We keep being asked for a way to feed machines overhead without running a cable back to the switchboard each time. I need a straight length of 400 A busway with one tap-off outlet for a 160 A plug-in box: three phases, full neutral and earth, 690 V, 50 Hz, 8 kV impulse. It must stand 20 kA for 1 s (40 kA peak) and pass IEC 61439-1 and -6. It hangs in dusty, sometimes wet halls at up to 40 °C, so IP54 with the outlet shut and the joints covered. Opening the outlet must take a tool and leave no loose screw. With it open and live, a finger must reach nothing live. Earth has to connect first, and the box must not go on backwards.

It has to fit what we already sell. Length is 700 mm, of which the joint takes 100 at each end. Our joint pack takes five tinned blades, aluminium or copper, 60 high and 4 thick (earth 2), in the order earth, L3, L2, L1, neutral, at 14 mm centres, bare for the last 45. It sits between earthed side plates 75 apart. Joint covers need M6 threads 100 apart, 12.5 in from the housing's ends, top and bottom. Hangers take a 125 wide housing and M8 bolts on 100 x 363; the box, up to 15 kg, bolts to the same pattern. Its jaws grip 4 mm blades at least 30 long with 12 of flat height, and each jaw leaf with its spring is 2.8 thick. The box moulding will follow your contact positions.

Keep it under 6.5 kg, so one fitter can lift it, and under 135 mm high with the outlet shut. We'll make 3,000 a year, middle of the market on price. We're an ordinary switchgear maker: sheet metal, machining, welding and assembly here, with plating, coating, castings, extrusions, mouldings, rubber and fasteners bought from the usual suppliers.

The designer's answer:

**What 400 A and 40 kA ask for**

The joint pack fixes the blades at 60 x 4. With round edges that is 237 mm², so a phase runs at 400/237 = 1.7 A/mm². In aluminium at working heat a 700 mm bar has about 0.036 x 0.7/237 = 0.11 milliohm, and three phases lose 3 x 400² x 0.00011, or about 50 W.

The fault decides the structure. Two wide, close bars carrying opposite 40 kA peaks push apart with at most µ0·I²/2h = 16.8 kN per metre; at the spacing chosen below I estimate 14. The housing has to hold that shut, carry the heat away, and keep water out.

**Bars in air, or bars pressed together**

The obvious layout keeps the joint's 14 mm pitch all the way through, with the bars on insulators in air. At that pitch the push is still about 10.6 kN/m. With supports every 250 mm, the bending moment is 10.6 x 250²/12 = 55,000 N mm on a section modulus of 160 mm³, or 345 MPa. That is far past yield for conductor aluminium, so it needs more insulators, and the air keeps the heat in.

I press the bars together instead. Each gets two turns of 0.2 polyester film, which puts 0.8 between neighbours and makes the five poles a stack 22 wide. Heat crosses film straight into metal, and the bars support each other. Outside the housing the bars fan out to 14 mm centres. There the live faces stand 10 apart, and the neutral is 8.5 from the side plate.

Copper would suit the pack, but five copper bars weigh about 6.6 kg, over the whole allowance. Aluminium bars weigh 2.0 kg. The live bars are 6101-T6. The earth bar is softer 1350, because it gets folded.

**A housing that closes on whatever width the stack has**

The housing is an I-beam of four 6063 extrusions, 3 thick: two side channels with their flanges turned outward, and two covers with rails along their edges. Folded 1.5 mm steel of the same outline would weigh 3.5 kg against 2.4, and take the section past 6.5 kg.

A stack of wound film varies in width, so a fixed gap between the webs would leave some stacks loose. The covers are therefore flat where they meet the flanges, and the channels slide on them. A closing jig pushes the webs in with 5 kN and beds each one 0.1 into the film. Only then are the flanges drilled through the covers' holes and riveted.

Twelve 5 mm semi-tubular rivets hold the seams. Each web sees about 14 x 0.5 = 7 kN in a fault. A middle rivet takes about 1.7 kN of it, and 1.7 kN on a 4.95 mm shank is about 90 MPa in shear.

**Getting a jaw onto bars 4.8 mm apart**

A jaw leaf with its spring is 2.8 thick. With its flare and some misalignment I allow 5 mm beside each face of the blade, so a jaw needs 14, and four cannot stand abreast over bars at a pitch of 4.8. Cranked tabs would spread them, but that makes several different shapes. I put the tabs one behind the other, each straight above its bar, at 43 mm along the length. One tab, 4 x 30, then serves all four live poles. It is butt welded through its full 120 mm², which carries 160/120 = 1.33 A/mm².

The cover's window would leave the tabs' roots open to damp, so potting fills it to 1.8 above the flanges and leaves 14 mm of flat for the jaws. A folded film trough gives a second wall between the stack and the webs here.

**Earth first, and only one way round**

Two lugs are bent from the earth bar itself, so the path has no weld. Together they measure 2 x 32 x 2 = 128 mm², against 120 for the bar. They lie on the channel's flange, and an earth tab is bolted onto each with two M5 screws, which also bonds the housing.

The earth tabs stand 5.5 higher than the live ones, one at each end of the row, so a box tilted lengthwise also meets earth first. Both are on the same side of the centreline. On a reversed box, the outer leaf of each earth jaw lands on solid deck.

Tipped sideways, a box could still meet the neutral first. The neutral tab stands 23 mm across from the earth tabs, so the lead of 5.5 is used up at about 13°. The cover's rail on the neutral's side prevents that. The box moulding, which follows this outlet anyway, needs a groove 5 wide that straddles the rail's 4 wide tip along the whole row of tabs, and reaches down to the cover's floor. A live jaw meets its tab at most 19 - 3.8 = 15.2 above its seat. By then 23 - 15.2 = 7.8 of rail is in the groove, or 6.8 without the rounded tip. A play of 1 over 6.8 lets the box tip 8°, which costs 23/6.8 = 3.4 of the lead.

**Finger-safe without a shutter**

A plain 14 mm slot would let in a 12 mm test finger. A spring shutter would stop it, at the price of moving parts in a dusty place. The jaw has two separate leaves, so I leave a fixed bar 2 wide over each live tab, and the leaves pass through 6 mm slits on either side. Live tips lie 6.5 under the deck. Each tab stands in its own cell.

**A lid that gets out of the way**

The lid hinges at one end on two flatted pins in keyhole seats. Upright, it draws off past two snap arms to make room for the box. One captive M6 screw holds it shut. The screw clamps a brass bush onto a brass insert, so no plastic carries the clamp load, and the bush sets the gasket's squeeze: 3 mm down to 1.9.

A loose lid dropped from up there could hurt someone below, so an insulating rubber lanyard ties it to the top cover. Its eye turns on a button on the hinge's axis, so it stays still as the lid swings. Its plug sits 30 beyond the box's bolts, so the lid can hang beside the housing while a box is on. The lid weighs about 0.15 kg with its screw. Falling 200 mm, it brings 0.3 J and pulls the rubber with about 22 N. That is under 2 MPa beside the eye, where EPDM bears some 8.

**How the pieces are made**

At 3,000 a year the covers and channels each use 3 km of profile, enough for extrusion dies. End blocks and tabs are also slices of extrusions. Live bars are cut from round-edged flat bar, which spares the film, and milled for the tab; all but the straight L2 bar are bent. The earth bar is laser-cut and folded. Guard plates, 12,000 a year, are stamped from 1.5 mm 5052. Base and lid are moulded in PBT-GF30 V0, with draft on the walls and slides for the hinge seats and the lid's button. The lanyard is moulded in an insulating grade of EPDM. Gaskets are die-cut EPDM foam.

Bought parts are rivets, bolts, screws, washers, long M6 nuts for the joint covers, closed clinch nuts, the insert and the captive screw with its retainer.

**Order of assembly**

Weld the tabs, tin the bars, sleeve them, then stack and bind. Add trough, liners and wet sealant at the throats. Fit the earth side channel with its tabs, then the neutral side, then the covers. Clamp, drill, rivet. Slide in the end blocks, bolt them, rivet the guards and seal both. Pot the window, screw down the base while the potting is wet, and hang the lid. Stretch the lanyard's eye over the lid's button and pull its plug through the cover.

**Check against the brief**

- **Fit:** met. 700 long, 125 wide, blades at 14 with 45 bare, side plates 75 apart, M6 at 100 and M8 slots on 100 x 363.
- **Height:** met, 121.6 over the lid screw against 135.
- **Mass:** met by estimate, 5.8 kg against 6.5.
- **Jaws:** met, 14 of flat against 12, and 5 beside each face. The earth tab's sole would stop level jaws at 11.3 of live flat, so the box must set its earth jaws 0.7 higher.
- **Box of 15 kg:** met for a box centred on its bolts. Its 150 N goes through four M8 bolts into the cover, about 40 N each, not into the contacts. At 10 mm from the flange that bends a 13 mm strip of floor to 21 MPa, against 170 for 6063-T6. A box that overhangs far is to be tested.
- **Earth first, no reversal:** no reversal is met, by the one-sided slots. Earth first is open until you agree to the groove in the box moulding. With it, at least 5.5 - 0.7 - 3.4 = 1.4 mm of lead is left at the worst sideways tilt. A box without the groove is not held, and must not be used.
- **Tool to open, no loose screw:** met. The screw has a cross recess, and its 6 mm thread is held by a retainer with a 4.8 bore.
- **690 V and 8 kV:** not shown yet. 8 mm of air is needed, and the neutral's bare end has 8.5 to the side plate as drawn, so its bends and the plate may be out by 0.5 between them. Their tolerances must be set to hold that, or the plate lined with insulation. Creepage at the tabs is 14, against 12.5 at most. The voltage test is still to be done.
- **400 A at 40 °C:** to be tested. I expect the bars some 20 K above the hall.
- **20 kA for 1 s, 40 kA peak:** to be tested. At 84 A/mm² a phase bar gains about 120 K, which takes the film briefly past its 130 °C class. The earth bar is half the size: at 12 kA, the usual 60% for an earth fault, it runs at 100 A/mm² and gains about 165 K. From 60 °C the bars reach 180 and 225 °C, so this stays open: the film's maker must confirm film and adhesive for those peaks, or the sleeves need a hotter class.
- **Finger safety, IP54 and the rest of IEC 61439, with its 90 kg load on the housing:** to be tested.
- **Price:** not costed; parts and labour at 3,000 a year have to be added up and compared with the market.

There are trade-offs. The riveted stack cannot be repaired. The lid hangs on its lanyard while a box is on, and that the lanyard's eye and plug hold a dropped lid is to be tested. Its snap arms bend more than twice as far if it is forced off at the wrong angle. Sealing relies on sealant laid by hand, and changing the base or an end fitting needs fresh sealant.

design.py (build123d, millimetres) builds the pieces and their assembly, and ends with product, the parts list, where each made piece names the folder of its shop programs. Its other words: bodies: what moves as one, the first standing still; joins: how the copies of a body hold; joints: a tree, each at 0 in the pose drawn; after: joints that move first; flexible: thin and springy; stops: copies that meet at the end of a range; order: each copy with the way it comes from, and how far; show: about six seconds of the product at work; stands: false if it is held, hung or bolted down; mounted: what a wall, door or bench holds; set: formed after fitting; in_place: wound, tied or threaded where it sits; carries: the load of its use; yearly: how many are made in a year; spec: the ratings, loads, sizes and flows of such a product; turn: leaves its place by turning; drives: what moves each axis; tools: tool points with their payload. Part 1 of 2:

FILE: design.py
"""Sandwich busway, 400 A, five wires: a straight section with one tap-off outlet."""

import math

from build123d import *


# Section: x across, y along the bars, z up
WIDTH = 125
HEIGHT = 116
HOUSING_L = 500
OVERALL_L = 700
WALL = 3
AXIS_Z = HEIGHT / 2
END_Y = HOUSING_L / 2
SIDES = (-1, 1)

# Bars and their film
BAR_H = 60
BAR_T = 4
EARTH_T = 2
FILM = 0.4  # two full turns of 0.2 polyester, which start and end under the bar's lower edge: no lap adds to the stack's width
BARE_L = 45  # contact face for the maker's single-bolt joint pack
END_PITCH = 14  # pole pitch of that joint pack
KNEE_Y = 257.5
FAN_L = 35
BEND_R = 20
BINDING_T = 0.5  # two butted layers of 0.25 tape
NIP = 0.1  # by which the closing jig beds each web into the films, from throat to throat
STACK_PITCH = BAR_T + 2 * FILM
STACK_W = 4 * STACK_PITCH + EARTH_T + 2 * FILM
STACK_H = BAR_H + 2 * FILM
STEP = {"PE": -2, "L3": -1, "L2": 0, "L1": 1, "N": 2}  # each pole's place, counted from the straight bar
THICK = {pole: EARTH_T if pole == "PE" else BAR_T for pole in STEP}
MIDDLE_X = STACK_W / 2 - 2.5 * STACK_PITCH
STACK_X = {pole: MIDDLE_X + step * STACK_PITCH + (BAR_T - THICK[pole]) / 2 for pole, step in STEP.items()}
FAN = {pole: MIDDLE_X + step * END_PITCH - STACK_X[pole] for pole, step in STEP.items()}
BAR_TOP = AXIS_Z + BAR_H / 2

# Live tabs stand straight on their bars, one behind the other, for the jaws of the maker's plug-in box
LIVE = ("L1", "L2", "L3", "N")
TAB_L = 30
TAB_T = 4
TAB_H = 19  # over the bar: 14 of bare flat, and the tip lies 6.5 under the outlet's deck
TAB_PITCH = 43
TAB_LEAD = 1.2
TAB_SEAT = BAR_T / 2  # the bar's round edge is milled away here, for a square butt weld through the whole section
FLAP_H = math.pi * (BAR_T + FILM) / 4  # the film is slit over the seat, and each half of its crown stands up beside the tab
TAB_Y = {pole: (place - 1.5) * TAB_PITCH for place, pole in enumerate(LIVE)}

# Earth: two lugs of the bar itself lie on the channel's flange, and an earth tab is bolted onto each from outside
EARTH_Y = TAB_Y["N"]  # one at each end of the row, so that a tilted box too meets earth first
EARTH_X = -14.5
EARTH_L = 32
EARTH_LEAD = 5.5  # over the live tabs
EARTH_SOLE = 2.5
LUG_R = EARTH_T
LUG_END_X = -30.5
BOND_X = -26
BOND_PITCH = 16
BOND_SPOTS = [(BOND_X, end * EARTH_Y + side * BOND_PITCH / 2) for end in SIDES for side in SIDES]
BOND_FOOT_H = 8
BOND_D, BOND_THREAD, BOND_L, BOND_HEAD, BOND_KEY = 5, 0.8, 16, 8.5, 4
BOND_HOLE = 6  # takes up the lugs' place
BOND_MOUTH = 5.5
CONICAL_D, CONICAL_BORE, CONICAL_T = 11, 5.3, 1.2

# Covers
RAIL_H = 31
RAIL_RISE = 23  # beyond the floor; the plug-in box straddles the neutral side's rail, which keeps it upright until earth has met
BEAD_W = 4
BEAD_H = 2.5
TIP_R = 1
ROOT_R = 0.4
FLOOR_Z = HEIGHT - RAIL_RISE
SLOT_W = 9  # clearance for the M8 bolts of hangers and of the plug-in box
SLOT_L = 13
SLOT_X = 50
SLOT_Y = 181.5
WINDOW_W = 45
WINDOW_L = 190
WINDOW_R = 3.5

# Compound in the window buries the tabs' roots, and seals the top seams from cord to cord
POTTING_T = 1.8  # over the flanges

# Side channels: they slide on the flat covers until they clamp the stack, and only then are drilled and riveted
CHANNEL_H = HEIGHT - 2 * (RAIL_RISE + WALL)
WEB_X = STACK_W / 2 + BINDING_T - NIP
FLANGE_X = 40
WEB_ROOT_R = 0.8
SHOULDER_R = 1
WEB_RIB_COUNT = 20
WEB_RIB_PITCH = 2
WEB_RIB_R = 0.6
HANG_D, HANG_X, HANG_Y = 4, 28, -241  # hole for the powder line's hook
CORD_D = 2
GROOVE_X = 20  # all four cords run between the bars and the holes in the flanges
GROOVE_W = 2.6
GROOVE_DEPTH = 1.5

# The stack stands on a hard liner; foam over it takes up the tolerances, so that the covers bear on the flanges
THROAT_L = 10
FOAM_T = 1.5
EDGE_RISE = STACK_H / 2 + BINDING_T
LINER_W = 18  # under the four live bars only: the earth bar takes its height from its bolted foot
LINER_X = (STACK_X["L3"] + STACK_X["N"]) / 2
LINER_T = CHANNEL_H / 2 - EDGE_RISE  # 1 of laminate on 0.1 of adhesive tape
BOTTOM_LINER_L = HOUSING_L - 2 * THROAT_L
BINDING_L = (HOUSING_L - WINDOW_L) / 2 - THROAT_L
BINDING_Y = (WINDOW_L + BINDING_L) / 2

# Under the outlet a film trough takes the binding's place, and its lips cover the channels' shoulders
TROUGH_T = BINDING_T
TROUGH_PLAY = 0.5
TROUGH_L = WINDOW_L - 2 * TROUGH_PLAY
TROUGH_LIP_X = 18
TROUGH_NOTCH_Y = EARTH_Y - EARTH_L / 2 - TROUGH_PLAY  # the earth side's lip ends short of the lugs

RIVET_D = 4.95
RIVET_HOLE = 5
RIVET_HEAD = 8.8
RIVET_TAIL_D = 8.5
RIVET_TAIL_H = 2.3
RIVET_BORE = 3.5
RIVET_X = 30
RIVET_PITCH = 210
RIVET_COUNT = 3

# End blocks and their bolts
BLOCK_W = 118
BLOCK_L = 25
BLOCK_H = 20
BLOCK_WALL = 3
BLOCK_FLOOR = 1.5
BLOCK_ROOF = 6
BLOCK_R = 0.5
BLOCK_GAP = (WIDTH - 2 * WALL - BLOCK_W) / 2  # to each rail, and under the inner wall: room for sealant
BLOCK_Y = END_Y - BLOCK_L / 2
BLOCK_RISE = CHANNEL_H / 2 + WALL + BLOCK_H / 2  # from the bars' axis to a block's middle
BOLT_X = 50
BOLT_D = 6
BOLT_L = 16  # leaves the outer half of each nut to the M6 bolt of the joint cover
BOLT_HOLE = 6.6
BOLT_HEAD_H = 4
HEX_AF = 10
HEX_CHAMFER = 0.6
NUT_L = 18
NUT_PLAY = 0.3
WASHER_D, WASHER_BORE, WASHER_T = 12, 6.4, 1.6
LOCK_D, LOCK_BORE, LOCK_T, LOCK_SPLIT = 11.8, 6.8, 1.6, 0.4

# Guard plates and their blind rivets
GUARD_X = 39
GUARD_L = (OVERALL_L - HOUSING_L) / 2
GUARD_H = 108
GUARD_T = 1.5
GUARD_BEND_R = GUARD_T  # the tightest that the sheet bears
GUARD_CORNER_R = 9
GUARD_GAP = 1
NOTCH_X = 15
NOTCH_R = 1
POP_X = 18
POP_SLOT = 5.7  # takes up the housing's height between the two blocks
POP_D, POP_HOLE, POP_HEAD, POP_RIM, POP_CROWN, POP_BULB, POP_MANDREL = 4.8, 4.9, 10.1, 0.7, 2, 7, 2.95
POP_GRIP = GUARD_T + BLOCK_WALL
POP_FLOOR = 1  # its closed end
SEALANT_BEAD = 1.2

# Outlet; its heights count from the top cover's floor
SHELL = 2.5
DRAFT = 1
LEAN = math.tan(math.radians(DRAFT))
RIB_DRAFT = 0.5
RIB_T = 1.5
BLEND_R = 0.6  # inside corners of the mouldings
GASKET_R = 2

# Base
BASE_W = 88
BASE_L = 220
BASE_R = 4
DECK_H = 20.5
DECK_R = 1
CEILING = DECK_H - SHELL
BASE_GASKET_W, BASE_GASKET_L, BASE_GASKET_T, BASE_GASKET_HOLE = BASE_W + 1, BASE_L + 1, 2, 10
BASE_LIFT = 1.4  # the gasket as squeezed

# Cells, slots and screw wells of the base
CELL_WALL = 1.8
CELL_PLAY = 0.3
CELL_W = 28  # of the two middle cells
CELL_L = TAB_PITCH - CELL_WALL
BAY_W = 67  # the cover's window widens to a bay at each earth tab
BAY_L = CELL_L + 2 * (CELL_WALL + CELL_PLAY)
SPIGOT = 2.3
PARTITION_X = -5.4
JAW_ROOM = 5  # beside each face of a tab: a leaf of 2, its spring of 0.8, 1 of flare and 1.2 of misalignment
MOUTH_W = TAB_T + 2 * JAW_ROOM
MOUTH_L = 36
FINGER_BAR_T = 2  # it parts each live mouth into two slits of 6, one for each leaf of the jaw
FINGER_BAR_H = 5.5
MOUTH_LEAD = 0.5
WELL_X = 30
WELL_Y = 96
WELL_SPOTS = [(across * WELL_X, along * WELL_Y) for across in SIDES for along in SIDES]
WELL_D = 10.5
WELL_WALL = 1.8
WELL_FLOOR = 3
WELL_FOOT_D = 9

# Base screws pass cover and flange into closed self-clinching nuts, and close the seams beside the window
BASE_SCREW_D, BASE_SCREW_L, BASE_SCREW_HEAD, BASE_SCREW_HEAD_H, BASE_SCREW_HOLE = 4, 14, 8, 3.1, 4.8  # the holes take up the channels' place
BASE_WASHER_D, BASE_WASHER_BORE, BASE_WASHER_T = 9, 4.6, 1  # bonded seals, since the holes lie outside the cords
CLINCH_D, CLINCH_H, CLINCH_HOLE, CLINCH_SHANK = 7.9, 3.2, 5.4, 0.9
CLINCH_CAP_D, CLINCH_L, CLINCH_THREAD_L = 5.2, 11.2, 7.1

# Lid
LID_W = 95
LID_FRONT = -130.5
LID_PLATE_END = 114
LID_BACK = 132
LID_LIFT = 1
LID_TOP = 24
LID_CEILING = LID_TOP - SHELL
LID_R = 5.5
LID_EDGE_R = 1
EAR_R = 8
GRIP_OUT = 5
GRIP_H = 11
GRIP_Y = -118
GRIP_L = 12
RECESS = 0.8
TRIANGLE_SIDE = 58
TRIANGLE_Y = -74
TRIANGLE_R = 2
ROUNDEL_D = 63
ROUNDEL_Y = 9
PANEL_W = 78
PANEL_L = 32
PANEL_Y = 75
PAD_H, PAD_MARGIN, PAD_SLOPE = 0.5, 1.5, 70
LID_GASKET_W, LID_GASKET_L, LID_GASKET_BAND, LID_GASKET_T = 84, 216, 4, 3
LID_GROOVE_DEPTH = 0.9  # in the deck; the lid squeezes the gasket by 28 to 37%

# Hinge: flatted pins in keyhole seats. The lid draws off over its snap arms when upright, to make way for the plug-in box
PIVOT_Y = 123.5
PIVOT_H = 15.5
PIVOT_Z = FLOOR_Z + PIVOT_H
PIN_D = 4.7
PIN_FLAT = 3.9  # across the flat
KEYHOLE = 4.2
PIN_L = 2.8
PIN_LEAD = 0.4
COLLAR_D = 7
COLLAR_X = BASE_W / 2  # the base's draft leaves the side play
SEAT_D = 5
SILL_TOP = PIVOT_H - SEAT_D / 2
SILL_T = 3
BARB = 0.9  # the flatted pin bends the arm by 0.6 (0.5% at its root); the pin's full round would bend it by 1.4 (1.2%)
BARB_Y = PIVOT_Y + 2
ARM_SLIT = 1.3
ARM_T, ARM_TIP_T = 1.5, 1
ARM_ROOT_R = 1
ARM_ROOT_Y = 111.3
ARM_TOP = SILL_TOP - SILL_T - 2 * ARM_ROOT_R
HOOK_W = 78
HOOK_Y = 130

# Lanyard: a rubber strap from a button on the lid, on the hinge's axis, to a plug in the top cover
LANYARD_X, LANYARD_Y = -49.5, 212  # the plug's place, beyond the slots for the box's bolts
LANYARD_W, LANYARD_T, LANYARD_PLAY = 7, 2, 0.2
EYE_R = 5.6
PLUG_D, PLUG_HEAD = 5, 9
BUTTON_D, BUTTON_HEAD, BUTTON_HEAD_T = 5, 8, 1.5

# Lid screw: tightened to 2 N m, it clamps the lid's brass limiter on the head of the insert, and no plastic
SCREW_Y = -120
SCREW_D, SCREW_PITCH, SCREW_HEAD, SCREW_HEAD_H = 6, 1, 12, 4.6
SCREW_L, SCREW_THREAD_L, SCREW_NECK = 20, 8, 4.5
RETAINER_D, RETAINER_BORE, RETAINER_T = 8, 4.8, 0.8
RETAINER_SEAT = 7.8  # a press fit, against a shoulder that takes the screw's pull
INSERT_D, INSERT_L, INSERT_HOLE_L = 8, 8, 9  # under its head
INSERT_HEAD_D, INSERT_HEAD_T = 11, 1
BOSS_D, BOSS_H, BOSS_RIB_T = 14.6, 11, 1.8
DRAIN_W = 2
LIMITER_D, LIMITER_LEAD = 9.5, 0.2
LIMITER_L = LID_TOP - BOSS_H - INSERT_HEAD_T
LIMITER_PROUD = 0.5  # out of the lid's spacer
SPACER_D = 12.7
SCREW_LIFT = SCREW_L - SCREW_THREAD_L - SHELL - RETAINER_T  # free after 8 turns; then its thread meets the retainer

# Labels
LABEL_T = 0.2
WARNING_SIDE = 50
PHASE_LABEL_W = 90
PHASE_LABEL_L = 20
PHASE_LABEL_Y = 195

# The open lid lies on the inner edge of the far end block
REST_RUN, REST_RISE = END_Y - BLOCK_L - PIVOT_Y, BLOCK_H - PIVOT_H
LID_SWING = 180 - math.degrees(math.atan2(REST_RISE, REST_RUN) + math.asin((LID_TOP - PIVOT_H) / math.hypot(REST_RUN, REST_RISE)))
SCREW_TURN = 360 * SCREW_LIFT / SCREW_PITCH

UP, DOWN, LEFT, RIGHT, NEAR, FAR = (0, 0, 1), (0, 0, -1), (-1, 0, 0), (1, 0, 0), (0, -1, 0), (0, 1, 0)
ON_FLOOR = (Align.CENTER, Align.CENTER, Align.MIN)
HANGING = (Align.CENTER, Align.CENTER, Align.MAX)


def patch(u0, v0, u1, v1):
    """A rectangle between two corners."""
    with BuildSketch() as sketch:
        with Locations(((u0 + u1) / 2, (v0 + v1) / 2)):
            Rectangle(abs(u1 - u0), abs(v1 - v0))
    return sketch.sketch


def corners(sketch, *spots):
    """The sketch's corners at the given places."""
    return [sketch.vertices().sort_by_distance((u, v, 0))[0] for u, v in spots]


# ---------------------------------------------------------------- conductors


def edge_radius(pole, skin):
    """Live bars have full round edges; the earth bar is cut from sheet."""
    return skin + (BAR_T / 2 if pole in LIVE else 0)


def bar_section(pole, skin=0):
    """Flat bar, grown by a skin."""
    with BuildSketch() as section:
        if pole in LIVE:
            SlotOverall(BAR_H + 2 * skin, BAR_T + 2 * skin, rotation=90)
        else:
            Rectangle(EARTH_T + 2 * skin, BAR_H + 2 * skin)
            if skin:
                fillet(section.vertices(), skin)
    return section.sketch


def fanned_strip(pole, length, skin=0):
    """A pole's section, grown by a skin, along its path: straight in the housing, set out to the joint's pitch at both ends."""
    half = length / 2
    fan = FAN[pole] if STEP[pole] and half > KNEE_Y else 0
    with BuildPart() as strip:
        with BuildSketch(Plane.XZ.offset(half)):
            with Locations((fan, 0)):
                add(bar_section(pole, skin))
        if fan:
            with BuildLine():
                FilletPolyline((fan, -half), (fan, -KNEE_Y - FAN_L), (0, -KNEE_Y), (0, KNEE_Y), (fan, KNEE_Y + FAN_L), (fan, half), radius=BEND_R)
            sweep()
        else:
            extrude(amount=-length)
    return strip.part


def earth_lugs():
    """They are bent from the earth bar itself, so the earth path has no weld"""
    top, face = BAR_H / 2, EARTH_T / 2
    with BuildPart() as lugs:
        with BuildSketch(*[Plane.XZ.offset(end * EARTH_Y) for end in SIDES]):
            with Locations((-face - LUG_R, top)):
                Circle(LUG_R + EARTH_T)
                Circle(LUG_R, mode=Mode.SUBTRACT)
                Rectangle(BAR_H, BAR_H, align=Align.MIN, mode=Mode.INTERSECT)
            add(patch(LUG_END_X - STACK_X["PE"], top + LUG_R, -face - LUG_R, top + LUG_R + EARTH_T))
        extrude(amount=EARTH_L / 2, both=True)
    return lugs.part


def make_earth_bar():
    with BuildPart() as bar:
        add(fanned_strip("PE", OVERALL_L))
        add(earth_lugs())
        with Locations(*[(x - STACK_X["PE"], y) for x, y in BOND_SPOTS]):
            Hole(BOND_MOUTH / 2)
    return bar.part


def live_bar(pole):
    with BuildPart() as bar:
        add(fanned_strip(pole, OVERALL_L))
        with Locations((0, TAB_Y[pole], BAR_H / 2 - TAB_SEAT)):  # the tab's seat
            Box(2 * BAR_T, TAB_L, BAR_T, align=ON_FLOOR, mode=Mode.SUBTRACT)
    return bar.part


def make_l1_bar():
    return live_bar("L1")


def make_middle_phase_bar():
    return live_bar("L2")


def make_l3_bar():
    return live_bar("L3")


def make_neutral_bar():
    return live_bar("N")


def make_live_tab():
    """A blade with a square foot, and a lead-in for the jaw"""
    with BuildPart() as tab:
        with BuildSketch(Plane.XZ) as section:
            add(patch(-TAB_T / 2, -TAB_SEAT, TAB_T / 2, TAB_H))
            chamfer(section.vertices().group_by(Axis.Y)[-1], TAB_LEAD)
        extrude(amount=TAB_L / 2, both=True)
    return tab.part


def make_earth_tab():
    """A blade and a tapped foot on one sole, with a gully between them for the jaw's outer leaf"""
    heel, screws = LUG_END_X - EARTH_X, BOND_X - EARTH_X
    toe = 2 * screws - heel
    with BuildPart() as tab:
        with BuildSketch(Plane.XZ) as section:
            add(patch(-TAB_T / 2, 0, TAB_T / 2, TAB_H + EARTH_LEAD - LUG_R - EARTH_T))
            add(patch(heel, 0, 0, EARTH_SOLE))
            add(patch(heel, 0, toe, BOND_FOOT_H))
            chamfer(section.vertices().group_by(Axis.Y)[-1], TAB_LEAD)
            fillet(section.vertices().filter_by_position(Axis.Y, 0, BOND_FOOT_H), ROOT_R)
        extrude(amount=EARTH_L / 2, both=True)
        with Locations(*[Plane((screws, side * BOND_PITCH / 2, 0), z_dir=DOWN) for side in SIDES]):
            CounterSinkHole(BOND_D / 2, BOND_MOUTH / 2, counter_sink_angle=90)
    return tab.part


def make_earth_sleeve():
    """The lugs, and the ends outside the housing, are bare"""
    with BuildPart() as film:
        add(fanned_strip("PE", HOUSING_L, FILM))
        add(fanned_strip("PE", HOUSING_L), mode=Mode.SUBTRACT)
        with Locations(*[(0, end * EARTH_Y, BAR_H / 2) for end in SIDES]):
            Box(STACK_PITCH, EARTH_L + 2 * FILM, WALL, align=ON_FLOOR, mode=Mode.SUBTRACT)
    return film.part


def tab_root(pole, skin=0):
    """The foot of a live tab between the film's two flaps, grown by a skin on its faces"""
    with BuildPart() as root:
        with Locations((0, TAB_Y[pole], BAR_H / 2 - TAB_SEAT)):
            Box(TAB_T + 2 * skin, TAB_L, FLAP_H, align=ON_FLOOR)
    return root.part


def live_sleeve(pole):
    """The tab passes an H-shaped slit, whose flaps lie on the weld's two faces; the outlet's potting covers them and the tab's ends."""
    with BuildPart() as film:
        add(fanned_strip(pole, OVERALL_L - 2 * BARE_L, FILM))
        add(tab_root(pole, FILM))
        add(tab_root(pole), mode=Mode.SUBTRACT)
        add(fanned_strip(pole, OVERALL_L), mode=Mode.SUBTRACT)
    return film.part


def make_l1_sleeve():
    return live_sleeve("L1")


def make_l2_sleeve():
    return live_sleeve("L2")


def make_l3_sleeve():
    return live_sleeve("L3")


def make_neutral_sleeve():
    return live_sleeve("N")


def stack_outline(skin=0):
    """Drawn tight round the five wrapped bars, and grown by a skin."""
    with BuildSketch() as outline:
        Rectangle(STACK_W + 2 * skin, STACK_H + 2 * skin)
        for side, pole in ((0, "PE"), (-1, "N")):
            fillet(outline.vertices().group_by(Axis.X)[side], edge_radius(pole, FILM + skin))
    return outline.sketch


def make_stack_binding():
    """Tape round all five poles from a throat to the outlet, at its size before the webs press on it"""
    with BuildPart() as binding:
        with BuildSketch(Plane.XZ):
            add(stack_outline(BINDING_T))
            add(stack_outline(), mode=Mode.SUBTRACT)
        extrude(amount=BINDING_L / 2, both=True)
    return binding.part


def make_outlet_trough():
    """A second, unbroken wall between the tabs and the earthed webs, at its size before they press on it"""
    inner, outer, floor, lip = STACK_W / 2, STACK_W / 2 + TROUGH_T, -STACK_H / 2, CHANNEL_H / 2
    with BuildPart() as trough:
        with BuildSketch(Plane.XZ) as section:
            add(patch(0, floor - TROUGH_T, outer, floor))
            add(patch(inner, floor, outer, lip))
            add(patch(inner, lip, TROUGH_LIP_X, lip + TROUGH_T))
            fillet(corners(section, (inner, floor)), TROUGH_T)
            fillet(corners(section, (outer, floor - TROUGH_T)), 2 * TROUGH_T)
            fillet(corners(section, (outer, lip)), SHOULDER_R)
            fillet(corners(section, (inner, lip + TROUGH_T)), SHOULDER_R + TROUGH_T)
            mirror(about=Plane.YZ)
        extrude(amount=TROUGH_L / 2, both=True)
        fillet(trough.edges().filter_by(Axis.Z).group_by(Axis.X)[-1], WINDOW_R)
        with BuildSketch(Plane.XY.offset(BAR_H / 2)):
            for end in SIDES:
                add(patch(-WINDOW_W, end * TROUGH_NOTCH_Y, 0, end * TROUGH_L))
        extrude(amount=WALL, mode=Mode.SUBTRACT)
    return trough.part


def chamber_section():
    """What the wrapped bars leave free between the webs and the covers."""
    with BuildSketch() as section:
        Rectangle(2 * (WEB_X + SHOULDER_R), CHANNEL_H)
        with GridLocations(2 * WEB_X + WALL, 0, 2, 1):
            RectangleRounded(WALL, CHANNEL_H, SHOULDER_R, mode=Mode.SUBTRACT)
        for pole in STEP:
            with Locations((STACK_X[pole], 0)):
                add(bar_section(pole, FILM), mode=Mode.SUBTRACT)
    return section.sketch


def make_throat_seal():
    """Sealant round the wrapped bars where they leave the housing; it fills the grooves between their edges, and the corners"""
    with BuildPart() as seal:
        with BuildSketch(Plane.XZ):
            add(chamber_section())
        extrude(amount=THROAT_L / 2, both=True)
    return seal.part


def make_outlet_potting():
    """It fills the window from the tabs' welds to above the seams and cords; the base's cell walls are pressed into it while it is wet"""
    flange, cord = CHANNEL_H / 2, CHANNEL_H / 2 - GROOVE_DEPTH + CORD_D / 2
    with BuildPart() as potting:
        with BuildSketch(Plane.XZ):
            add(chamber_section())
            add(patch(-WINDOW_W, BAR_H / 2 - TAB_SEAT, WINDOW_W, flange), mode=Mode.INTERSECT)
            add(patch(-BAY_W, flange, BAY_W, flange + POTTING_T))
            with Locations(*[(side * GROOVE_X, cord) for side in SIDES]):
                Rectangle(GROOVE_W, CORD_D, align=(Align.CENTER, Align.MIN))
                Circle(CORD_D / 2, mode=Mode.SUBTRACT)
        extrude(amount=WINDOW_L, both=True)
        extrude(window_plan(), amount=CHANNEL_H, mode=Mode.INTERSECT)
        add(make_outlet_trough(), mode=Mode.SUBTRACT)
        with Locations((STACK_X["PE"], 0)):
            add(earth_lugs(), mode=Mode.SUBTRACT)
        with Locations(*[(STACK_X["PE"], end * EARTH_Y, flange) for end in SIDES]):  # it stops at the lugs' edges
            Box(STACK_X["PE"] - LUG_END_X, EARTH_L, WALL, align=(Align.MAX, Align.CENTER, Align.MAX), mode=Mode.SUBTRACT)
        for pole in LIVE:
            with Locations((STACK_X[pole], 0)):
                add(tab_root(pole, FILM), mode=Mode.SUBTRACT)
                with Locations((0, TAB_Y[pole], BAR_H / 2)):
                    Box(TAB_T, TAB_L, TAB_H, align=ON_FLOOR, mode=Mode.SUBTRACT)
        with Locations((0, 0, FLOOR_Z - AXIS_Z)):
            add(cell_walls(), mode=Mode.SUBTRACT)
    return potting.part


def make_top_liner():
    """Foam from web to web over a binding, at its free thickness"""
    with BuildPart() as strip:
        with BuildSketch():
            RectangleRounded(2 * WEB_X, BINDING_L, TIP_R)
        extrude(amount=FOAM_T)
    return strip.part


def make_bottom_liner():
    """An insulating strip that carries the live bars and sets the height of their ends"""
    with BuildPart() as liner:
        with BuildSketch():
            Rectangle(LINER_W, BOTTOM_LINER_L)
        extrude(amount=LINER_T)
    return liner.part


# ---------------------------------------------------------------- housing


def window_plan():
    """The opening for the tabs: a strip along the stack, with a bay across each end of their row"""
    with BuildSketch() as plan:
        RectangleRounded(WINDOW_W, WINDOW_L, WINDOW_R)
        with GridLocations(0, 2 * EARTH_Y, 1, 2):
            RectangleRounded(BAY_W, BAY_L, WINDOW_R)
    return plan.sketch


def cover_section():
    """The floor stands on the face that meets the flanges; each rail has a bead inside its tip."""
    outer, inner, top = WIDTH / 2, WIDTH / 2 - WALL, WALL + RAIL_RISE
    with BuildSketch() as section:
        add(patch(0, 0, inner, WALL))
        add(patch(inner, top - RAIL_H, outer, top))
        add(patch(outer - BEAD_W, top - BEAD_H, inner, top))
        fillet(corners(section, (outer, top), (outer - BEAD_W, top), (outer, top - RAIL_H), (inner, top - RAIL_H)), TIP_R)
        fillet(corners(section, (inner, 0), (inner, WALL), (inner, top - BEAD_H), (outer - BEAD_W, top - BEAD_H)), ROOT_R)
        mirror(about=Plane.YZ)
    return section.sketch


def make_bottom_cover():
    with BuildPart() as cover:
        with BuildSketch(Plane.XZ):
            add(cover_section())
        extrude(amount=END_Y, both=True)
        with BuildSketch():
            with GridLocations(2 * SLOT_X, 2 * SLOT_Y, 2, 2):
                SlotOverall(SLOT_L, SLOT_W, rotation=90)
        extrude(amount=WALL, mode=Mode.SUBTRACT)
        with Locations((0, 0, WALL)):
            with GridLocations(2 * RIVET_X, RIVET_PITCH, 2, RIVET_COUNT):
                CounterSinkHole(RIVET_HOLE / 2, RIVET_HEAD / 2, counter_sink_angle=90)
            with GridLocations(2 * BOLT_X, 2 * BLOCK_Y, 2, 2):
                Hole(BOLT_HOLE / 2)
    return cover.part


def make_top_cover():
    with BuildPart() as cover:
        add(make_bottom_cover())
        extrude(window_plan(), amount=WALL, mode=Mode.SUBTRACT)
        with Locations((LANYARD_X, LANYARD_Y)):  # for the lanyard's plug
            Hole(PLUG_D / 2)
        with Locations(*WELL_SPOTS):  # for the base screws
            Hole(BASE_SCREW_HOLE / 2)
    return cover.part


def channel_section():
    """The web's inner face lies on the upright axis, and the flanges point away from the bars."""
    reach, top = FLANGE_X - WEB_X, CHANNEL_H / 2
    with BuildSketch() as section:
        add(patch(0, 0, WALL, top))
        add(patch(0, top - WALL, reach, top))
        fillet(corners(section, (WALL, top - WALL)), WEB_ROOT_R)
        fillet(corners(section, (0, top)), SHOULDER_R)
        fillet(corners(section, (reach, top - WALL), (reach, top)), ROOT_R)
        with Locations((GROOVE_X - WEB_X, top - GROOVE_DEPTH / 2)):
            Rectangle(GROOVE_W, GROOVE_DEPTH, mode=Mode.SUBTRACT)
        mirror(about=Plane.XZ)
        with Locations((WALL, 0)):
            with GridLocations(0, WEB_RIB_PITCH, 1, WEB_RIB_COUNT):
                Circle(WEB_RIB_R)
    return section.sketch


def make_neutral_side_channel():
    with BuildPart() as channel:
        with BuildSketch(Plane.XZ):
            add(channel_section())
        extrude(amount=END_Y, both=True)
        with Locations((RIVET_X - WEB_X, 0)):
            with GridLocations(0, RIVET_PITCH, 1, RIVET_COUNT):
                Hole(RIVET_HOLE / 2)
        with Locations((WELL_X - WEB_X, 0, CHANNEL_H / 2)):  # seats of the self-clinching nuts
            with GridLocations(0, 2 * WELL_Y, 1, 2):
                Hole(CLINCH_HOLE / 2, WALL)
        with Locations((HANG_X - WEB_X, HANG_Y, WALL - CHANNEL_H / 2)):
            Hole(HANG_D / 2, WALL)
    return channel.part


def make_earth_side_channel():
    with BuildPart() as channel:
        add(make_neutral_side_channel())
        with Locations(*[(-x - WEB_X, -y, CHANNEL_H / 2) for x, y in BOND_SPOTS]):  # for the earth screws
            Hole(BOND_HOLE / 2, WALL)
    return channel.part


def make_seam_seal():
    """Round cord in a flange's groove, at its free size"""
    with BuildPart() as cord:
        with BuildSketch(Plane.XZ):
            Circle(CORD_D / 2)
        extrude(amount=END_Y, both=True)
    return cord.part


def make_seam_rivet():
    """Countersunk rivet as set: the head flush in the cover, the shank solid through the seam, the hollow tail rolled over on the flange."""
    grip, curl = 2 * WALL, (RIVET_TAIL_D - RIVET_BORE) / 4
    with BuildPart() as rivet:
        with BuildSketch(Plane.XZ):
            add(patch(RIVET_BORE / 2, curl - grip - RIVET_TAIL_H, RIVET_D / 2, -grip))
            with Locations((RIVET_BORE / 2 + curl, curl - grip - RIVET_TAIL_H)):
                Circle(curl)
            add(patch(0, -grip, RIVET_TAIL_D, 0), mode=Mode.SUBTRACT)
        revolve(axis=Axis.Z)
        Cylinder(RIVET_D / 2, grip, align=HANGING)
        Cone(RIVET_D / 2, RIVET_HEAD / 2, (RIVET_HEAD - RIVET_D) / 2, align=HANGING)
    return rivet.part


# ---------------------------------------------------------------- end fittings


def make_end_block():
    """A hollow extrusion on the cover's floor; hexagon holes keep the long nuts from turning, and the guards are riveted to its -y wall."""
    with BuildPart() as block:
        with BuildSketch(Plane.YZ):
            RectangleRounded(BLOCK_L, BLOCK_H, BLOCK_R)
            with Locations((0, (BLOCK_FLOOR - BLOCK_ROOF) / 2)):
                RectangleRounded(BLOCK_L - 2 * BLOCK_WALL, BLOCK_H - BLOCK_FLOOR - BLOCK_ROOF, BLOCK_R, mode=Mode.SUBTRACT)
            add(patch(BLOCK_L / 2 - BLOCK_WALL, -BLOCK_H / 2, BLOCK_L / 2, BLOCK_GAP - BLOCK_H / 2), mode=Mode.SUBTRACT)
        extrude(amount=BLOCK_W / 2, both=True)
        with BuildSketch():
            with GridLocations(2 * BOLT_X, 0, 2, 1):
                RegularPolygon((HEX_AF + NUT_PLAY) / 2, 6, major_radius=False)
        extrude(amount=BLOCK_H / 2, mode=Mode.SUBTRACT)
        with GridLocations(2 * BOLT_X, 0, 2, 1):
            Hole(BOLT_HOLE / 2)
        with BuildSketch(Plane.XZ):
            with GridLocations(2 * POP_X, 0, 2, 1):
                Circle(POP_HOLE / 2)
        extrude(amount=BLOCK_L / 2, mode=Mode.SUBTRACT)
    return block.part


def make_block_seal():
    """Sealant under a block's inner wall and up both its ends: water in the cover's tray leaves by the slots, not into the joint"""
    with BuildPart() as seal:
        with BuildSketch(Plane.XZ.offset(-BLOCK_L / 2)) as gap:
            Rectangle(BLOCK_W + 2 * BLOCK_GAP, BLOCK_H)
            fillet(gap.vertices().group_by(Axis.Y)[0], ROOT_R)
            with Locations((0, BLOCK_GAP)):
                Rectangle(BLOCK_W, BLOCK_H, mode=Mode.SUBTRACT)
        extrude(amount=BLOCK_WALL)
    return seal.part


def make_guard_seal():
    """A bead of sealant in the end of a side channel, against the guard's flange"""
    reach, top = GUARD_X - GUARD_BEND_R - GUARD_T - WEB_X, CHANNEL_H / 2 - WALL
    with BuildPart() as seal:
        with BuildSketch(Plane.XZ):
            add(patch(WALL, -top, reach, top))
            add(patch(WALL + SEALANT_BEAD, SEALANT_BEAD - top, reach, top - SEALANT_BEAD), mode=Mode.SUBTRACT)
            add(channel_section(), mode=Mode.SUBTRACT)
        extrude(amount=SEALANT_BEAD / 2, both=True)
    return seal.part


def make_guard_plate():
    """The root flange lies on y = 0 and reaches toward -x; the blade's outer face lies on x = 0 and runs toward -y."""
    reach = GUARD_X - GUARD_GAP / 2
    with BuildPart() as guard:
        with BuildSketch() as angle:
            add(patch(-reach, -GUARD_T, 0, 0))
            add(patch(-GUARD_T, -GUARD_L, 0, 0))
            fillet(corners(angle, (-GUARD_T, -GUARD_T)), GUARD_BEND_R)
            fillet(corners(angle, (0, 0)), GUARD_BEND_R + GUARD_T)
        extrude(amount=GUARD_H / 2, both=True)
        fillet(guard.edges().filter_by(Axis.X).group_by(Axis.Y)[0], GUARD_CORNER_R)
        with BuildSketch(Plane.XZ):
            with Locations((-GUARD_X, 0)):  # half of the throat that the bars pass
                RectangleRounded(2 * NOTCH_X, CHANNEL_H, NOTCH_R)
            with Locations((POP_X - GUARD_X, 0)):
                with GridLocations(0, 2 * BLOCK_RISE, 1, 2):
                    SlotOverall(POP_SLOT, POP_HOLE, rotation=90)
        extrude(amount=GUARD_T, mode=Mode.SUBTRACT)
        fillet(guard.edges().filter_by(Axis.Y).group_by(Axis.X)[0], NOTCH_R)
    return guard.part


def hexagon(height):
    """An M6 hexagon on z = 0, with its corners turned off at both ends."""
    corner = HEX_AF / 2 / math.cos(math.radians(30))
    with BuildPart() as head:
        Cylinder(corner, height, align=ON_FLOOR)
        chamfer(head.edges().filter_by(GeomType.CIRCLE), HEX_CHAMFER)
        with BuildSketch():
            RegularPolygon(corner, 6)
        extrude(amount=height, mode=Mode.INTERSECT)
    return head.part


def shank(d, length):
    with BuildPart() as part:
        Cylinder(d / 2, length, align=HANGING)
        chamfer(part.edges().group_by(Axis.Z)[0], d / 10)
    return part.part


def make_block_bolt():
    with BuildPart() as bolt:
        add(shank(BOLT_D, BOLT_L))
        add(hexagon(BOLT_HEAD_H))
    return bolt.part


def make_block_nut():
    with BuildPart() as nut:
        add(hexagon(NUT_L))
        Hole(BOLT_D / 2)
    return nut.part


def ring(outside, bore, height, align=ON_FLOOR):
    with BuildPart() as part:
        Cylinder(outside / 2, height, align=align)
        Hole(bore / 2)
    return part.part


def make_washer():
    return ring(WASHER_D, WASHER_BORE, WASHER_T)


def make_spring_washer():
    with BuildPart() as washer:
        add(ring(LOCK_D, LOCK_BORE, LOCK_T))
        with Locations(Location((LOCK_D / 2, 0, LOCK_T / 2), (30, 0, 0))):
            Box(LOCK_D / 2, LOCK_SPLIT, 4 * LOCK_T, mode=Mode.SUBTRACT)
    return washer.part


def make_guard_rivet():
    """Closed-end blind rivet as set."""
    bore, back, floor = POP_MANDREL / 2, -POP_GRIP, POP_FLOOR - POP_GRIP - POP_D
    with BuildPart() as body:
        with BuildSketch(Plane.XZ):
            with BuildLine():
                Polyline((POP_HEAD / 2, POP_RIM), (POP_HEAD / 2, 0), (POP_D / 2, 0), (POP_D / 2, back))
                Spline((POP_D / 2, back), (POP_BULB / 2, back - 0.4 * POP_D), (0.54 * POP_D, back - POP_D), tangents=((1, 0), (-0.2, -1)))
                Polyline((0.54 * POP_D, back - POP_D), (0, back - POP_D), (0, floor), (bore, floor), (bore, POP_CROWN))
                ThreePointArc((bore, POP_CROWN), (0.32 * POP_HEAD, POP_RIM + 0.72 * (POP_CROWN - POP_RIM)), (POP_HEAD / 2, POP_RIM))
            make_face()
        revolve(axis=Axis.Z)
    return body.part


def make_guard_rivet_mandrel():
    """The stub that stays in the blind rivet, without its buried head"""
    depth = POP_GRIP + POP_D - POP_FLOOR
    with BuildPart() as mandrel:
        with Locations((0, 0, -depth)):
            Cylinder(POP_MANDREL / 2, depth + 0.3 * POP_CROWN, align=ON_FLOOR)
    return mandrel.part


# ---------------------------------------------------------------- outlet


def drafted(plan, start, end, angle=DRAFT):
    """A plan carried up or down from one height to another, narrowing by the mould's draft."""
    root = Plane((0, 0, start), z_dir=(0, 0, end - start))
    with BuildPart() as prisms:
        for island in plan.faces():
            with BuildPart() as prism:
                with BuildSketch(Plane.XY.offset(start)):
                    add(island)
                extrude(amount=end - start)
                draft(prism.faces().filter_by(Plane.XY, reverse=True), root, angle)
    return prisms.part


def level_faces(part, height):
    return part.faces().filter_by(Plane.XY).filter_by(lambda face: math.isclose(face.center().Z, height))


def outlet_plan(width, front, back, radius, inset=0):
    """Base or lid from above, round at the screw's end and square toward the hinge."""
    with BuildSketch() as plan:
        add(patch(inset - width / 2, front + inset, width / 2 - inset, back))
        fillet(plan.vertices().group_by(Axis.Y)[0], radius - inset)
    return plan.sketch


def hinge_slot():
    """Seen from the side: the narrow way in and the seat of a lid's pin, which bears on a solid sill, and the slit that frees the tapered snap arm under that sill"""
    sill_end, sill_foot, crest = BARB_Y - ARM_SLIT, SILL_TOP - SILL_T, SILL_TOP + BARB
    lip, wrist = SILL_TOP + KEYHOLE, ARM_TOP - ARM_T + ARM_TIP_T
    with BuildSketch() as slot:
        Polygon((ARM_ROOT_Y, ARM_TOP), (BARB_Y, wrist), (BARB_Y, crest), (BARB_Y + BARB, crest), (HOOK_Y, SILL_TOP), (HOOK_Y, CEILING),
                (HOOK_Y - CEILING + lip, lip), (PIVOT_Y, lip), (PIVOT_Y, SILL_TOP), (sill_end, SILL_TOP), (sill_end, sill_foot), (ARM_ROOT_Y, sill_foot), align=None)
        fillet(corners(slot, (BARB_Y, wrist), (sill_end, sill_foot)), TIP_R)
        with Locations((ARM_ROOT_Y, ARM_TOP + ARM_ROOT_R)):
            Circle(ARM_ROOT_R)
        with Locations((PIVOT_Y, PIVOT_H)):
            Circle(SEAT_D / 2)
    return slot.sketch


def gasket_band(play=0):
    """The lid gasket from above, with some play on both sides."""
    inset = 2 * (LID_GASKET_BAND + play)
    with BuildSketch() as band:
        RectangleRounded(LID_GASKET_W + 2 * play, LID_GASKET_L + 2 * play, GASKET_R + play)
        RectangleRounded(LID_GASKET_W - inset, LID_GASKET_L - inset, GASKET_R - play, mode=Mode.SUBTRACT)
    return band.sketch


def cell_walls():
    """A cell for each tab, from the deck down into the potting; the walls of the outer ones enter the cover's bays and locate the base"""
    spigot_w = BAY_W - 2 * CELL_PLAY
    with BuildPart() as walls:
        with BuildSketch(mode=Mode.PRIVATE) as spigots:
            with GridLocations(0, 2 * EARTH_Y, 1, 2):
                RectangleRounded(spigot_w, CELL_L + 2 * CELL_WALL, WINDOW_R)
            Rectangle(CELL_W + 2 * CELL_WALL, 2 * EARTH_Y)
            fillet(spigots.vertices().filter_by_position(Axis.X, -CELL_W, CELL_W), TIP_R)
        add(drafted(spigots.sketch, CEILING, -SPIGOT, RIB_DRAFT))
        with BuildSketch(mode=Mode.PRIVATE) as cells:
            with GridLocations(0, 2 * EARTH_Y, 1, 2):
                Rectangle(spigot_w - 2 * CELL_WALL, CELL_L)
                with Locations((PARTITION_X, 0)):
                    Rectangle(RIB_T, CELL_L, mode=Mode.SUBTRACT)
            with GridLocations(0, TAB_PITCH, 1, 2):
                Rectangle(CELL_W, CELL_L)
            fillet(cells.vertices(), WINDOW_R - CELL_WALL)
        add(drafted(cells.sketch, -SPIGOT, CEILING, RIB_DRAFT), mode=Mode.SUBTRACT)
    return walls.part


def screw_boss():
    """Its two ribs rise along the front wall and lead the lid gasket's pull into the deck"""
    wall = (SHELL - BASE_L) / 2
    with BuildPart() as boss:
        with BuildSketch(mode=Mode.PRIVATE) as plan:
            with Locations((0, SCREW_Y)):
                Circle(BOSS_D / 2)
            with GridLocations(BOSS_D / 2, 0, 2, 1):
                add(patch(-BOSS_RIB_T / 2, SCREW_Y, BOSS_RIB_T / 2, wall))
            fillet(plan.vertices().filter_by_position(Axis.Y, SCREW_Y + RIB_T, -BASE_L / 2), BLEND_R)
        add(drafted(plan.sketch, BASE_LIFT, DECK_H, RIB_DRAFT))
        with BuildSketch(Plane.YZ) as slope:
            knee = (SCREW_Y + BOSS_D / 2 - BLEND_R, BOSS_H)
            Polygon((LID_FRONT, BOSS_H), knee, (wall, DECK_H - DECK_R), (wall, LID_TOP), (LID_FRONT, LID_TOP), align=None)
            fillet(corners(slope, knee), RIB_T)
        extrude(amount=BOSS_D, both=True, mode=Mode.SUBTRACT)
    return boss.part


def make_outlet_base():
    """It stands under the lid"""
    room_w, room_l, rib_end = BASE_W - 2 * SHELL, BASE_L - 2 * SHELL, (BASE_L - SHELL) / 2
    live_spots = [(STACK_X[pole], TAB_Y[pole]) for pole in LIVE]
    with BuildPart() as base:
        # A box, hollow from below round four screw wells, which ribs tie to the walls
        add(drafted(outlet_plan(BASE_W, -BASE_L / 2, HOOK_Y, BASE_R), BASE_LIFT, DECK_H))
        fillet(base.edges().group_by(Axis.Z)[-1], DECK_R)
        with BuildSketch(mode=Mode.PRIVATE) as room:
            Rectangle(room_w, room_l)
            with Locations(*WELL_SPOTS):
                Circle(WELL_D / 2 + WELL_WALL, mode=Mode.SUBTRACT)
            with GridLocations(WELL_X + BASE_W / 2, 2 * WELL_Y, 2, 2):
                Rectangle(BASE_W / 2 - WELL_X, RIB_T, mode=Mode.SUBTRACT)
            with GridLocations(2 * WELL_X, WELL_Y + BASE_L / 2, 2, 2):
                Rectangle(RIB_T, BASE_L / 2 - WELL_Y, mode=Mode.SUBTRACT)
            fillet(room.vertices(), TIP_R)
        add(drafted(room.sketch, BASE_LIFT, CEILING, RIB_DRAFT), mode=Mode.SUBTRACT)
        add(cell_walls())
        fillet(level_faces(base, CEILING).edges(), BLEND_R)
        # A finger bar from wall to wall over each live tab
        with BuildSketch(mode=Mode.PRIVATE) as finger_bars:
            with Locations(*live_spots):
                Rectangle(FINGER_BAR_T, TAB_PITCH)
        add(drafted(finger_bars.sketch, CEILING, DECK_H - FINGER_BAR_H, RIB_DRAFT))
        # The wells' feet pass the gasket and stop its squeeze; their shoulders seal round the screws
        with Locations(*WELL_SPOTS):
            Cone(WELL_FOOT_D / 2 - LEAN * BASE_LIFT, WELL_FOOT_D / 2, BASE_LIFT, align=ON_FLOOR)
        fillet(level_faces(base, BASE_LIFT).edges().filter_by(GeomType.CIRCLE).filter_by(lambda edge: math.isclose(edge.radius, WELL_FOOT_D / 2)), BLEND_R)
        with Locations(*WELL_SPOTS):
            with Locations((0, 0, WELL_FLOOR)):
                Cone(WELL_D / 2, WELL_D / 2 + LEAN * DECK_H, DECK_H, align=ON_FLOOR, mode=Mode.SUBTRACT)
        fillet(level_faces(base, WELL_FLOOR).edges(), BLEND_R)
        with Locations(*WELL_SPOTS):
            Hole(BASE_SCREW_HOLE / 2)
        # Two slits for each live jaw and a slot for each earth jaw, with lead-ins
        with BuildSketch(Plane.XY.offset(DECK_H)):
            with Locations(*live_spots):
                with GridLocations((MOUTH_W + FINGER_BAR_T) / 2, 0, 2, 1):
                    RectangleRounded((MOUTH_W - FINGER_BAR_T) / 2, MOUTH_L, TIP_R)
            with Locations(*[(EARTH_X, end * EARTH_Y) for end in SIDES]):
                RectangleRounded(MOUTH_W, MOUTH_L, TIP_R)
        extrude(amount=-SHELL, mode=Mode.SUBTRACT)
        chamfer(base.edges(Select.LAST).group_by(Axis.Z)[-1], MOUTH_LEAD)
        # Groove of the lid gasket
        with BuildSketch(Plane.XY.offset(DECK_H)):
            add(gasket_band(ROOT_R))
        extrude(amount=-LID_GROOVE_DEPTH, mode=Mode.SUBTRACT)
        fillet(level_faces(base, DECK_H - LID_GROOVE_DEPTH).edges(), ROOT_R)
        # Hinge: the deck overhangs the back wall on two cheeks, and its end curls down between them
        add(drafted(patch(-BASE_W, BASE_L / 2, BASE_W, LID_BACK), BASE_LIFT, ARM_TOP - ARM_T), mode=Mode.SUBTRACT)
        fillet(level_faces(base, ARM_TOP - ARM_T).edges().sort_by(Axis.Y)[0], ARM_ROOT_R)
        with BuildSketch(mode=Mode.PRIVATE) as eaves:
            add(patch(-room_w / 2, BASE_L / 2, room_w / 2, LID_BACK))
            add(patch(-HOOK_W / 2, HOOK_Y - SHELL, HOOK_W / 2, LID_BACK), mode=Mode.SUBTRACT)
            fillet(eaves.vertices().filter_by_position(Axis.Y, 0, HOOK_Y), TIP_R)
        add(drafted(eaves.sketch, BASE_LIFT, CEILING), mode=Mode.SUBTRACT)
        fillet(level_faces(base, CEILING).edges().filter_by_position(Axis.Y, rib_end, HOOK_Y - BLEND_R), BLEND_R)
        with BuildSketch(*[Plane.YZ.offset(side * (BASE_W - SHELL) / 2) for side in SIDES]):
            add(hinge_slot())
        extrude(amount=SHELL, both=True, mode=Mode.SUBTRACT)
        # Boss of the lid screw, outside the sealed room; its foot stands on the cover, and its bore drains through a notch
        add(screw_boss())
        fillet(base.edges(Select.NEW).filter_by_position(Axis.Z, 2 * BASE_LIFT, DECK_H), BLEND_R)
        with Locations((0, SCREW_Y, BOSS_H)):
            Hole(INSERT_D / 2, INSERT_HOLE_L)
        with Locations((0, SCREW_Y)):
            Cone(BOSS_D / 2 - LEAN * BASE_LIFT, BOSS_D / 2, BASE_LIFT, align=ON_FLOOR)
            Cone(BOLT_HOLE / 2, INSERT_D / 2, BOSS_H - INSERT_HOLE_L, align=ON_FLOOR, mode=Mode.SUBTRACT)
        add(drafted(patch(-BOSS_D, SCREW_Y - DRAIN_W / 2, BOSS_D, SCREW_Y + DRAIN_W / 2), 0, DRAIN_W / 2), mode=Mode.SUBTRACT)
    return base.part


def make_base_gasket():
    """A pad under the whole base, at its free thickness: it seals the rim, the screw wells and the two rivets that it covers"""
    with BuildPart() as gasket:
        with BuildSketch():
            RectangleRounded(BASE_GASKET_W, BASE_GASKET_L, GASKET_R)
            add(window_plan(), mode=Mode.SUBTRACT)
            with Locations(*WELL_SPOTS):
                Circle(BASE_GASKET_HOLE / 2, mode=Mode.SUBTRACT)
        extrude(amount=BASE_GASKET_T)
    return gasket.part


def warning_triangle(side):
    with BuildSketch() as triangle:
        RegularPolygon(side / math.sqrt(3), 3, rotation=90)
        fillet(triangle.vertices(), TRIANGLE_R)
    return triangle.sketch


def lid_recesses():
    """For the warning, the maker's mark and the rating plate."""
    with BuildSketch() as recesses:
        with Locations((0, TRIANGLE_Y)):
            add(warning_triangle(TRIANGLE_SIDE))
        with Locations((0, ROUNDEL_Y)):
            Circle(ROUNDEL_D / 2)
        with Locations((0, PANEL_Y)):
            Rectangle(PANEL_W, PANEL_L)
    return recesses.sketch

def ear_heel():
    """Seen from the side: what lies under the round of the lid's ears, which clears the cover as the lid swings."""
    with BuildSketch() as heel:
        add(patch(LID_BACK - EAR_R, 0, LID_BACK + EAR_R, LID_LIFT + EAR_R))
        with Locations((LID_BACK - EAR_R, LID_LIFT + EAR_R)):
            Circle(EAR_R, mode=Mode.SUBTRACT)
    return heel.sketch


def make_lid():
    side, past = LID_W / 2, LID_BACK + EAR_R
    ear = side - SHELL - LEAN * (PIVOT_H - LID_LIFT)
    with BuildPart() as lid:
        # A deep cap, whose side skirts run on as round ears
        add(drafted(outlet_plan(LID_W, LID_FRONT, LID_BACK, LID_R), LID_LIFT, LID_TOP))
        fillet(lid.edges().group_by(Axis.Z)[-1].sort_by(Axis.Y)[-1], EAR_R)
        fillet(lid.edges().group_by(Axis.Z)[-1].sort_by(Axis.Y)[0], LID_EDGE_R)
        add(drafted(outlet_plan(LID_W, LID_FRONT, past, LID_R, SHELL), LID_LIFT, LID_CEILING), mode=Mode.SUBTRACT)
        add(drafted(patch(-ear, LID_PLATE_END, ear, past), PIVOT_H, LID_TOP, -DRAFT), mode=Mode.SUBTRACT)
        with BuildSketch(Plane.YZ):
            add(ear_heel())
        extrude(amount=LID_W, both=True, mode=Mode.SUBTRACT)
        # Hinge pins on their collars; their flats face up when the lid stands upright
        with BuildSketch(Plane.XY.offset(PIVOT_H)) as pins:
            with Locations((0, PIVOT_Y)):
                add(patch(COLLAR_X, 0, side - SHELL / 2, COLLAR_D / 2))
                add(patch(COLLAR_X - PIN_L, 0, COLLAR_X, PIN_D / 2))
            chamfer(corners(pins, (COLLAR_X - PIN_L, PIVOT_Y + PIN_D / 2)), PIN_LEAD)
            fillet(corners(pins, (COLLAR_X, PIVOT_Y + PIN_D / 2)), ROOT_R)
            mirror(about=Plane.YZ)
        revolve(axis=Axis((0, PIVOT_Y, PIVOT_H), RIGHT))
        fillet(lid.edges(Select.NEW).filter_by(GeomType.LINE, reverse=True), BLEND_R)
        with Locations((0, PIVOT_Y - PIN_FLAT, PIVOT_H)):
            Box(2 * COLLAR_X, PIN_D, COLLAR_D, mode=Mode.SUBTRACT)
        # A finger grip on each side, under which the skirt leans outward
        with BuildSketch(Plane.XZ.offset(-GRIP_Y)) as grips:
            Polygon((side - SHELL / 2, LID_LIFT), (side, LID_LIFT), (side + LEAN * GRIP_H, GRIP_H), (side - SHELL / 2, GRIP_H), align=None)
            add(patch(side, GRIP_H - SHELL, side + GRIP_OUT, GRIP_H))
            fillet(corners(grips, (side + GRIP_OUT, GRIP_H), (side, GRIP_H - SHELL)), LID_EDGE_R)
            mirror(about=Plane.YZ)
        extrude(amount=GRIP_L / 2, both=True)
        fillet(level_faces(lid, GRIP_H).edges().filter_by(Axis.Y).filter_by_position(Axis.X, -side, side), BLEND_R)
        # A spacer under the screw's head is moulded round the limiter
        with BuildSketch(mode=Mode.PRIVATE) as spacer:
            with Locations((0, SCREW_Y)):
                Circle(SPACER_D / 2)
            add(patch(-RIB_T / 2, LID_FRONT + SHELL / 2, RIB_T / 2, SCREW_Y))
        add(drafted(spacer.sketch, LID_CEILING, LID_TOP - LIMITER_L + LIMITER_PROUD, RIB_DRAFT))
        fillet(level_faces(lid, LID_CEILING).edges().sort_by(Axis.Y)[:-1], BLEND_R)
        with Locations((0, SCREW_Y)):
            Hole(LIMITER_D / 2)
        # Recesses; pads behind them, inside the gasket, keep the wall even
        with BuildSketch(Plane.XY.offset(LID_TOP)):
            add(lid_recesses())
        extrude(amount=-RECESS, mode=Mode.SUBTRACT)
        fillet(level_faces(lid, LID_TOP - RECESS).edges(), RECESS / 2)
        with BuildSketch(mode=Mode.PRIVATE) as pads:
            offset(lid_recesses(), PAD_MARGIN)
            Rectangle(LID_GASKET_W - 2 * LID_GASKET_BAND - PAD_H, LID_GASKET_L, mode=Mode.INTERSECT)
        add(drafted(pads.sketch, LID_CEILING, LID_CEILING - PAD_H, PAD_SLOPE))
        # A button for the lanyard's eye, on the hinge's axis
        shoulder = LANYARD_X - LANYARD_T / 2 - LANYARD_PLAY
        with BuildSketch(Plane.YZ.offset(shoulder)):
            with Locations((PIVOT_Y, PIVOT_H)):
                Circle(BUTTON_D / 2)
        extrude(amount=SHELL / 2 - side - shoulder)
        with BuildSketch(Plane.YZ.offset(shoulder)):
            with Locations((PIVOT_Y, PIVOT_H)):
                Circle(BUTTON_HEAD / 2)
        extrude(amount=-BUTTON_HEAD_T)
    return lid.part


def make_lid_lanyard():
    """A strap beside the lid; its eye is stretched over the lid's button, and its plug is pulled through the cover"""
    low, high = PIVOT_H - LANYARD_W / 2, PIVOT_H + LANYARD_W / 2
    with BuildPart() as lanyard:
        with BuildSketch(Plane.YZ.offset(LANYARD_X)):
            add(patch(PIVOT_Y, low, LANYARD_Y, high))
            add(patch(LANYARD_Y - LANYARD_W / 2, 0, LANYARD_Y + LANYARD_W / 2, high))
            with Locations((PIVOT_Y, PIVOT_H)):
                Circle(EYE_R)
                Circle(BUTTON_D / 2 + LANYARD_PLAY, mode=Mode.SUBTRACT)
        extrude(amount=LANYARD_T / 2, both=True)
        with Locations((LANYARD_X, LANYARD_Y, 0)):
            Cylinder(PLUG_HEAD / 2, LANYARD_T, align=ON_FLOOR)
            Cylinder(PLUG_D / 2, WALL, align=HANGING)
        with Locations((LANYARD_X, LANYARD_Y, -WALL)):
            Cone(PLUG_D / 2, PLUG_HEAD / 2, PLUG_HEAD / 2, align=HANGING)
    return lanyard.part
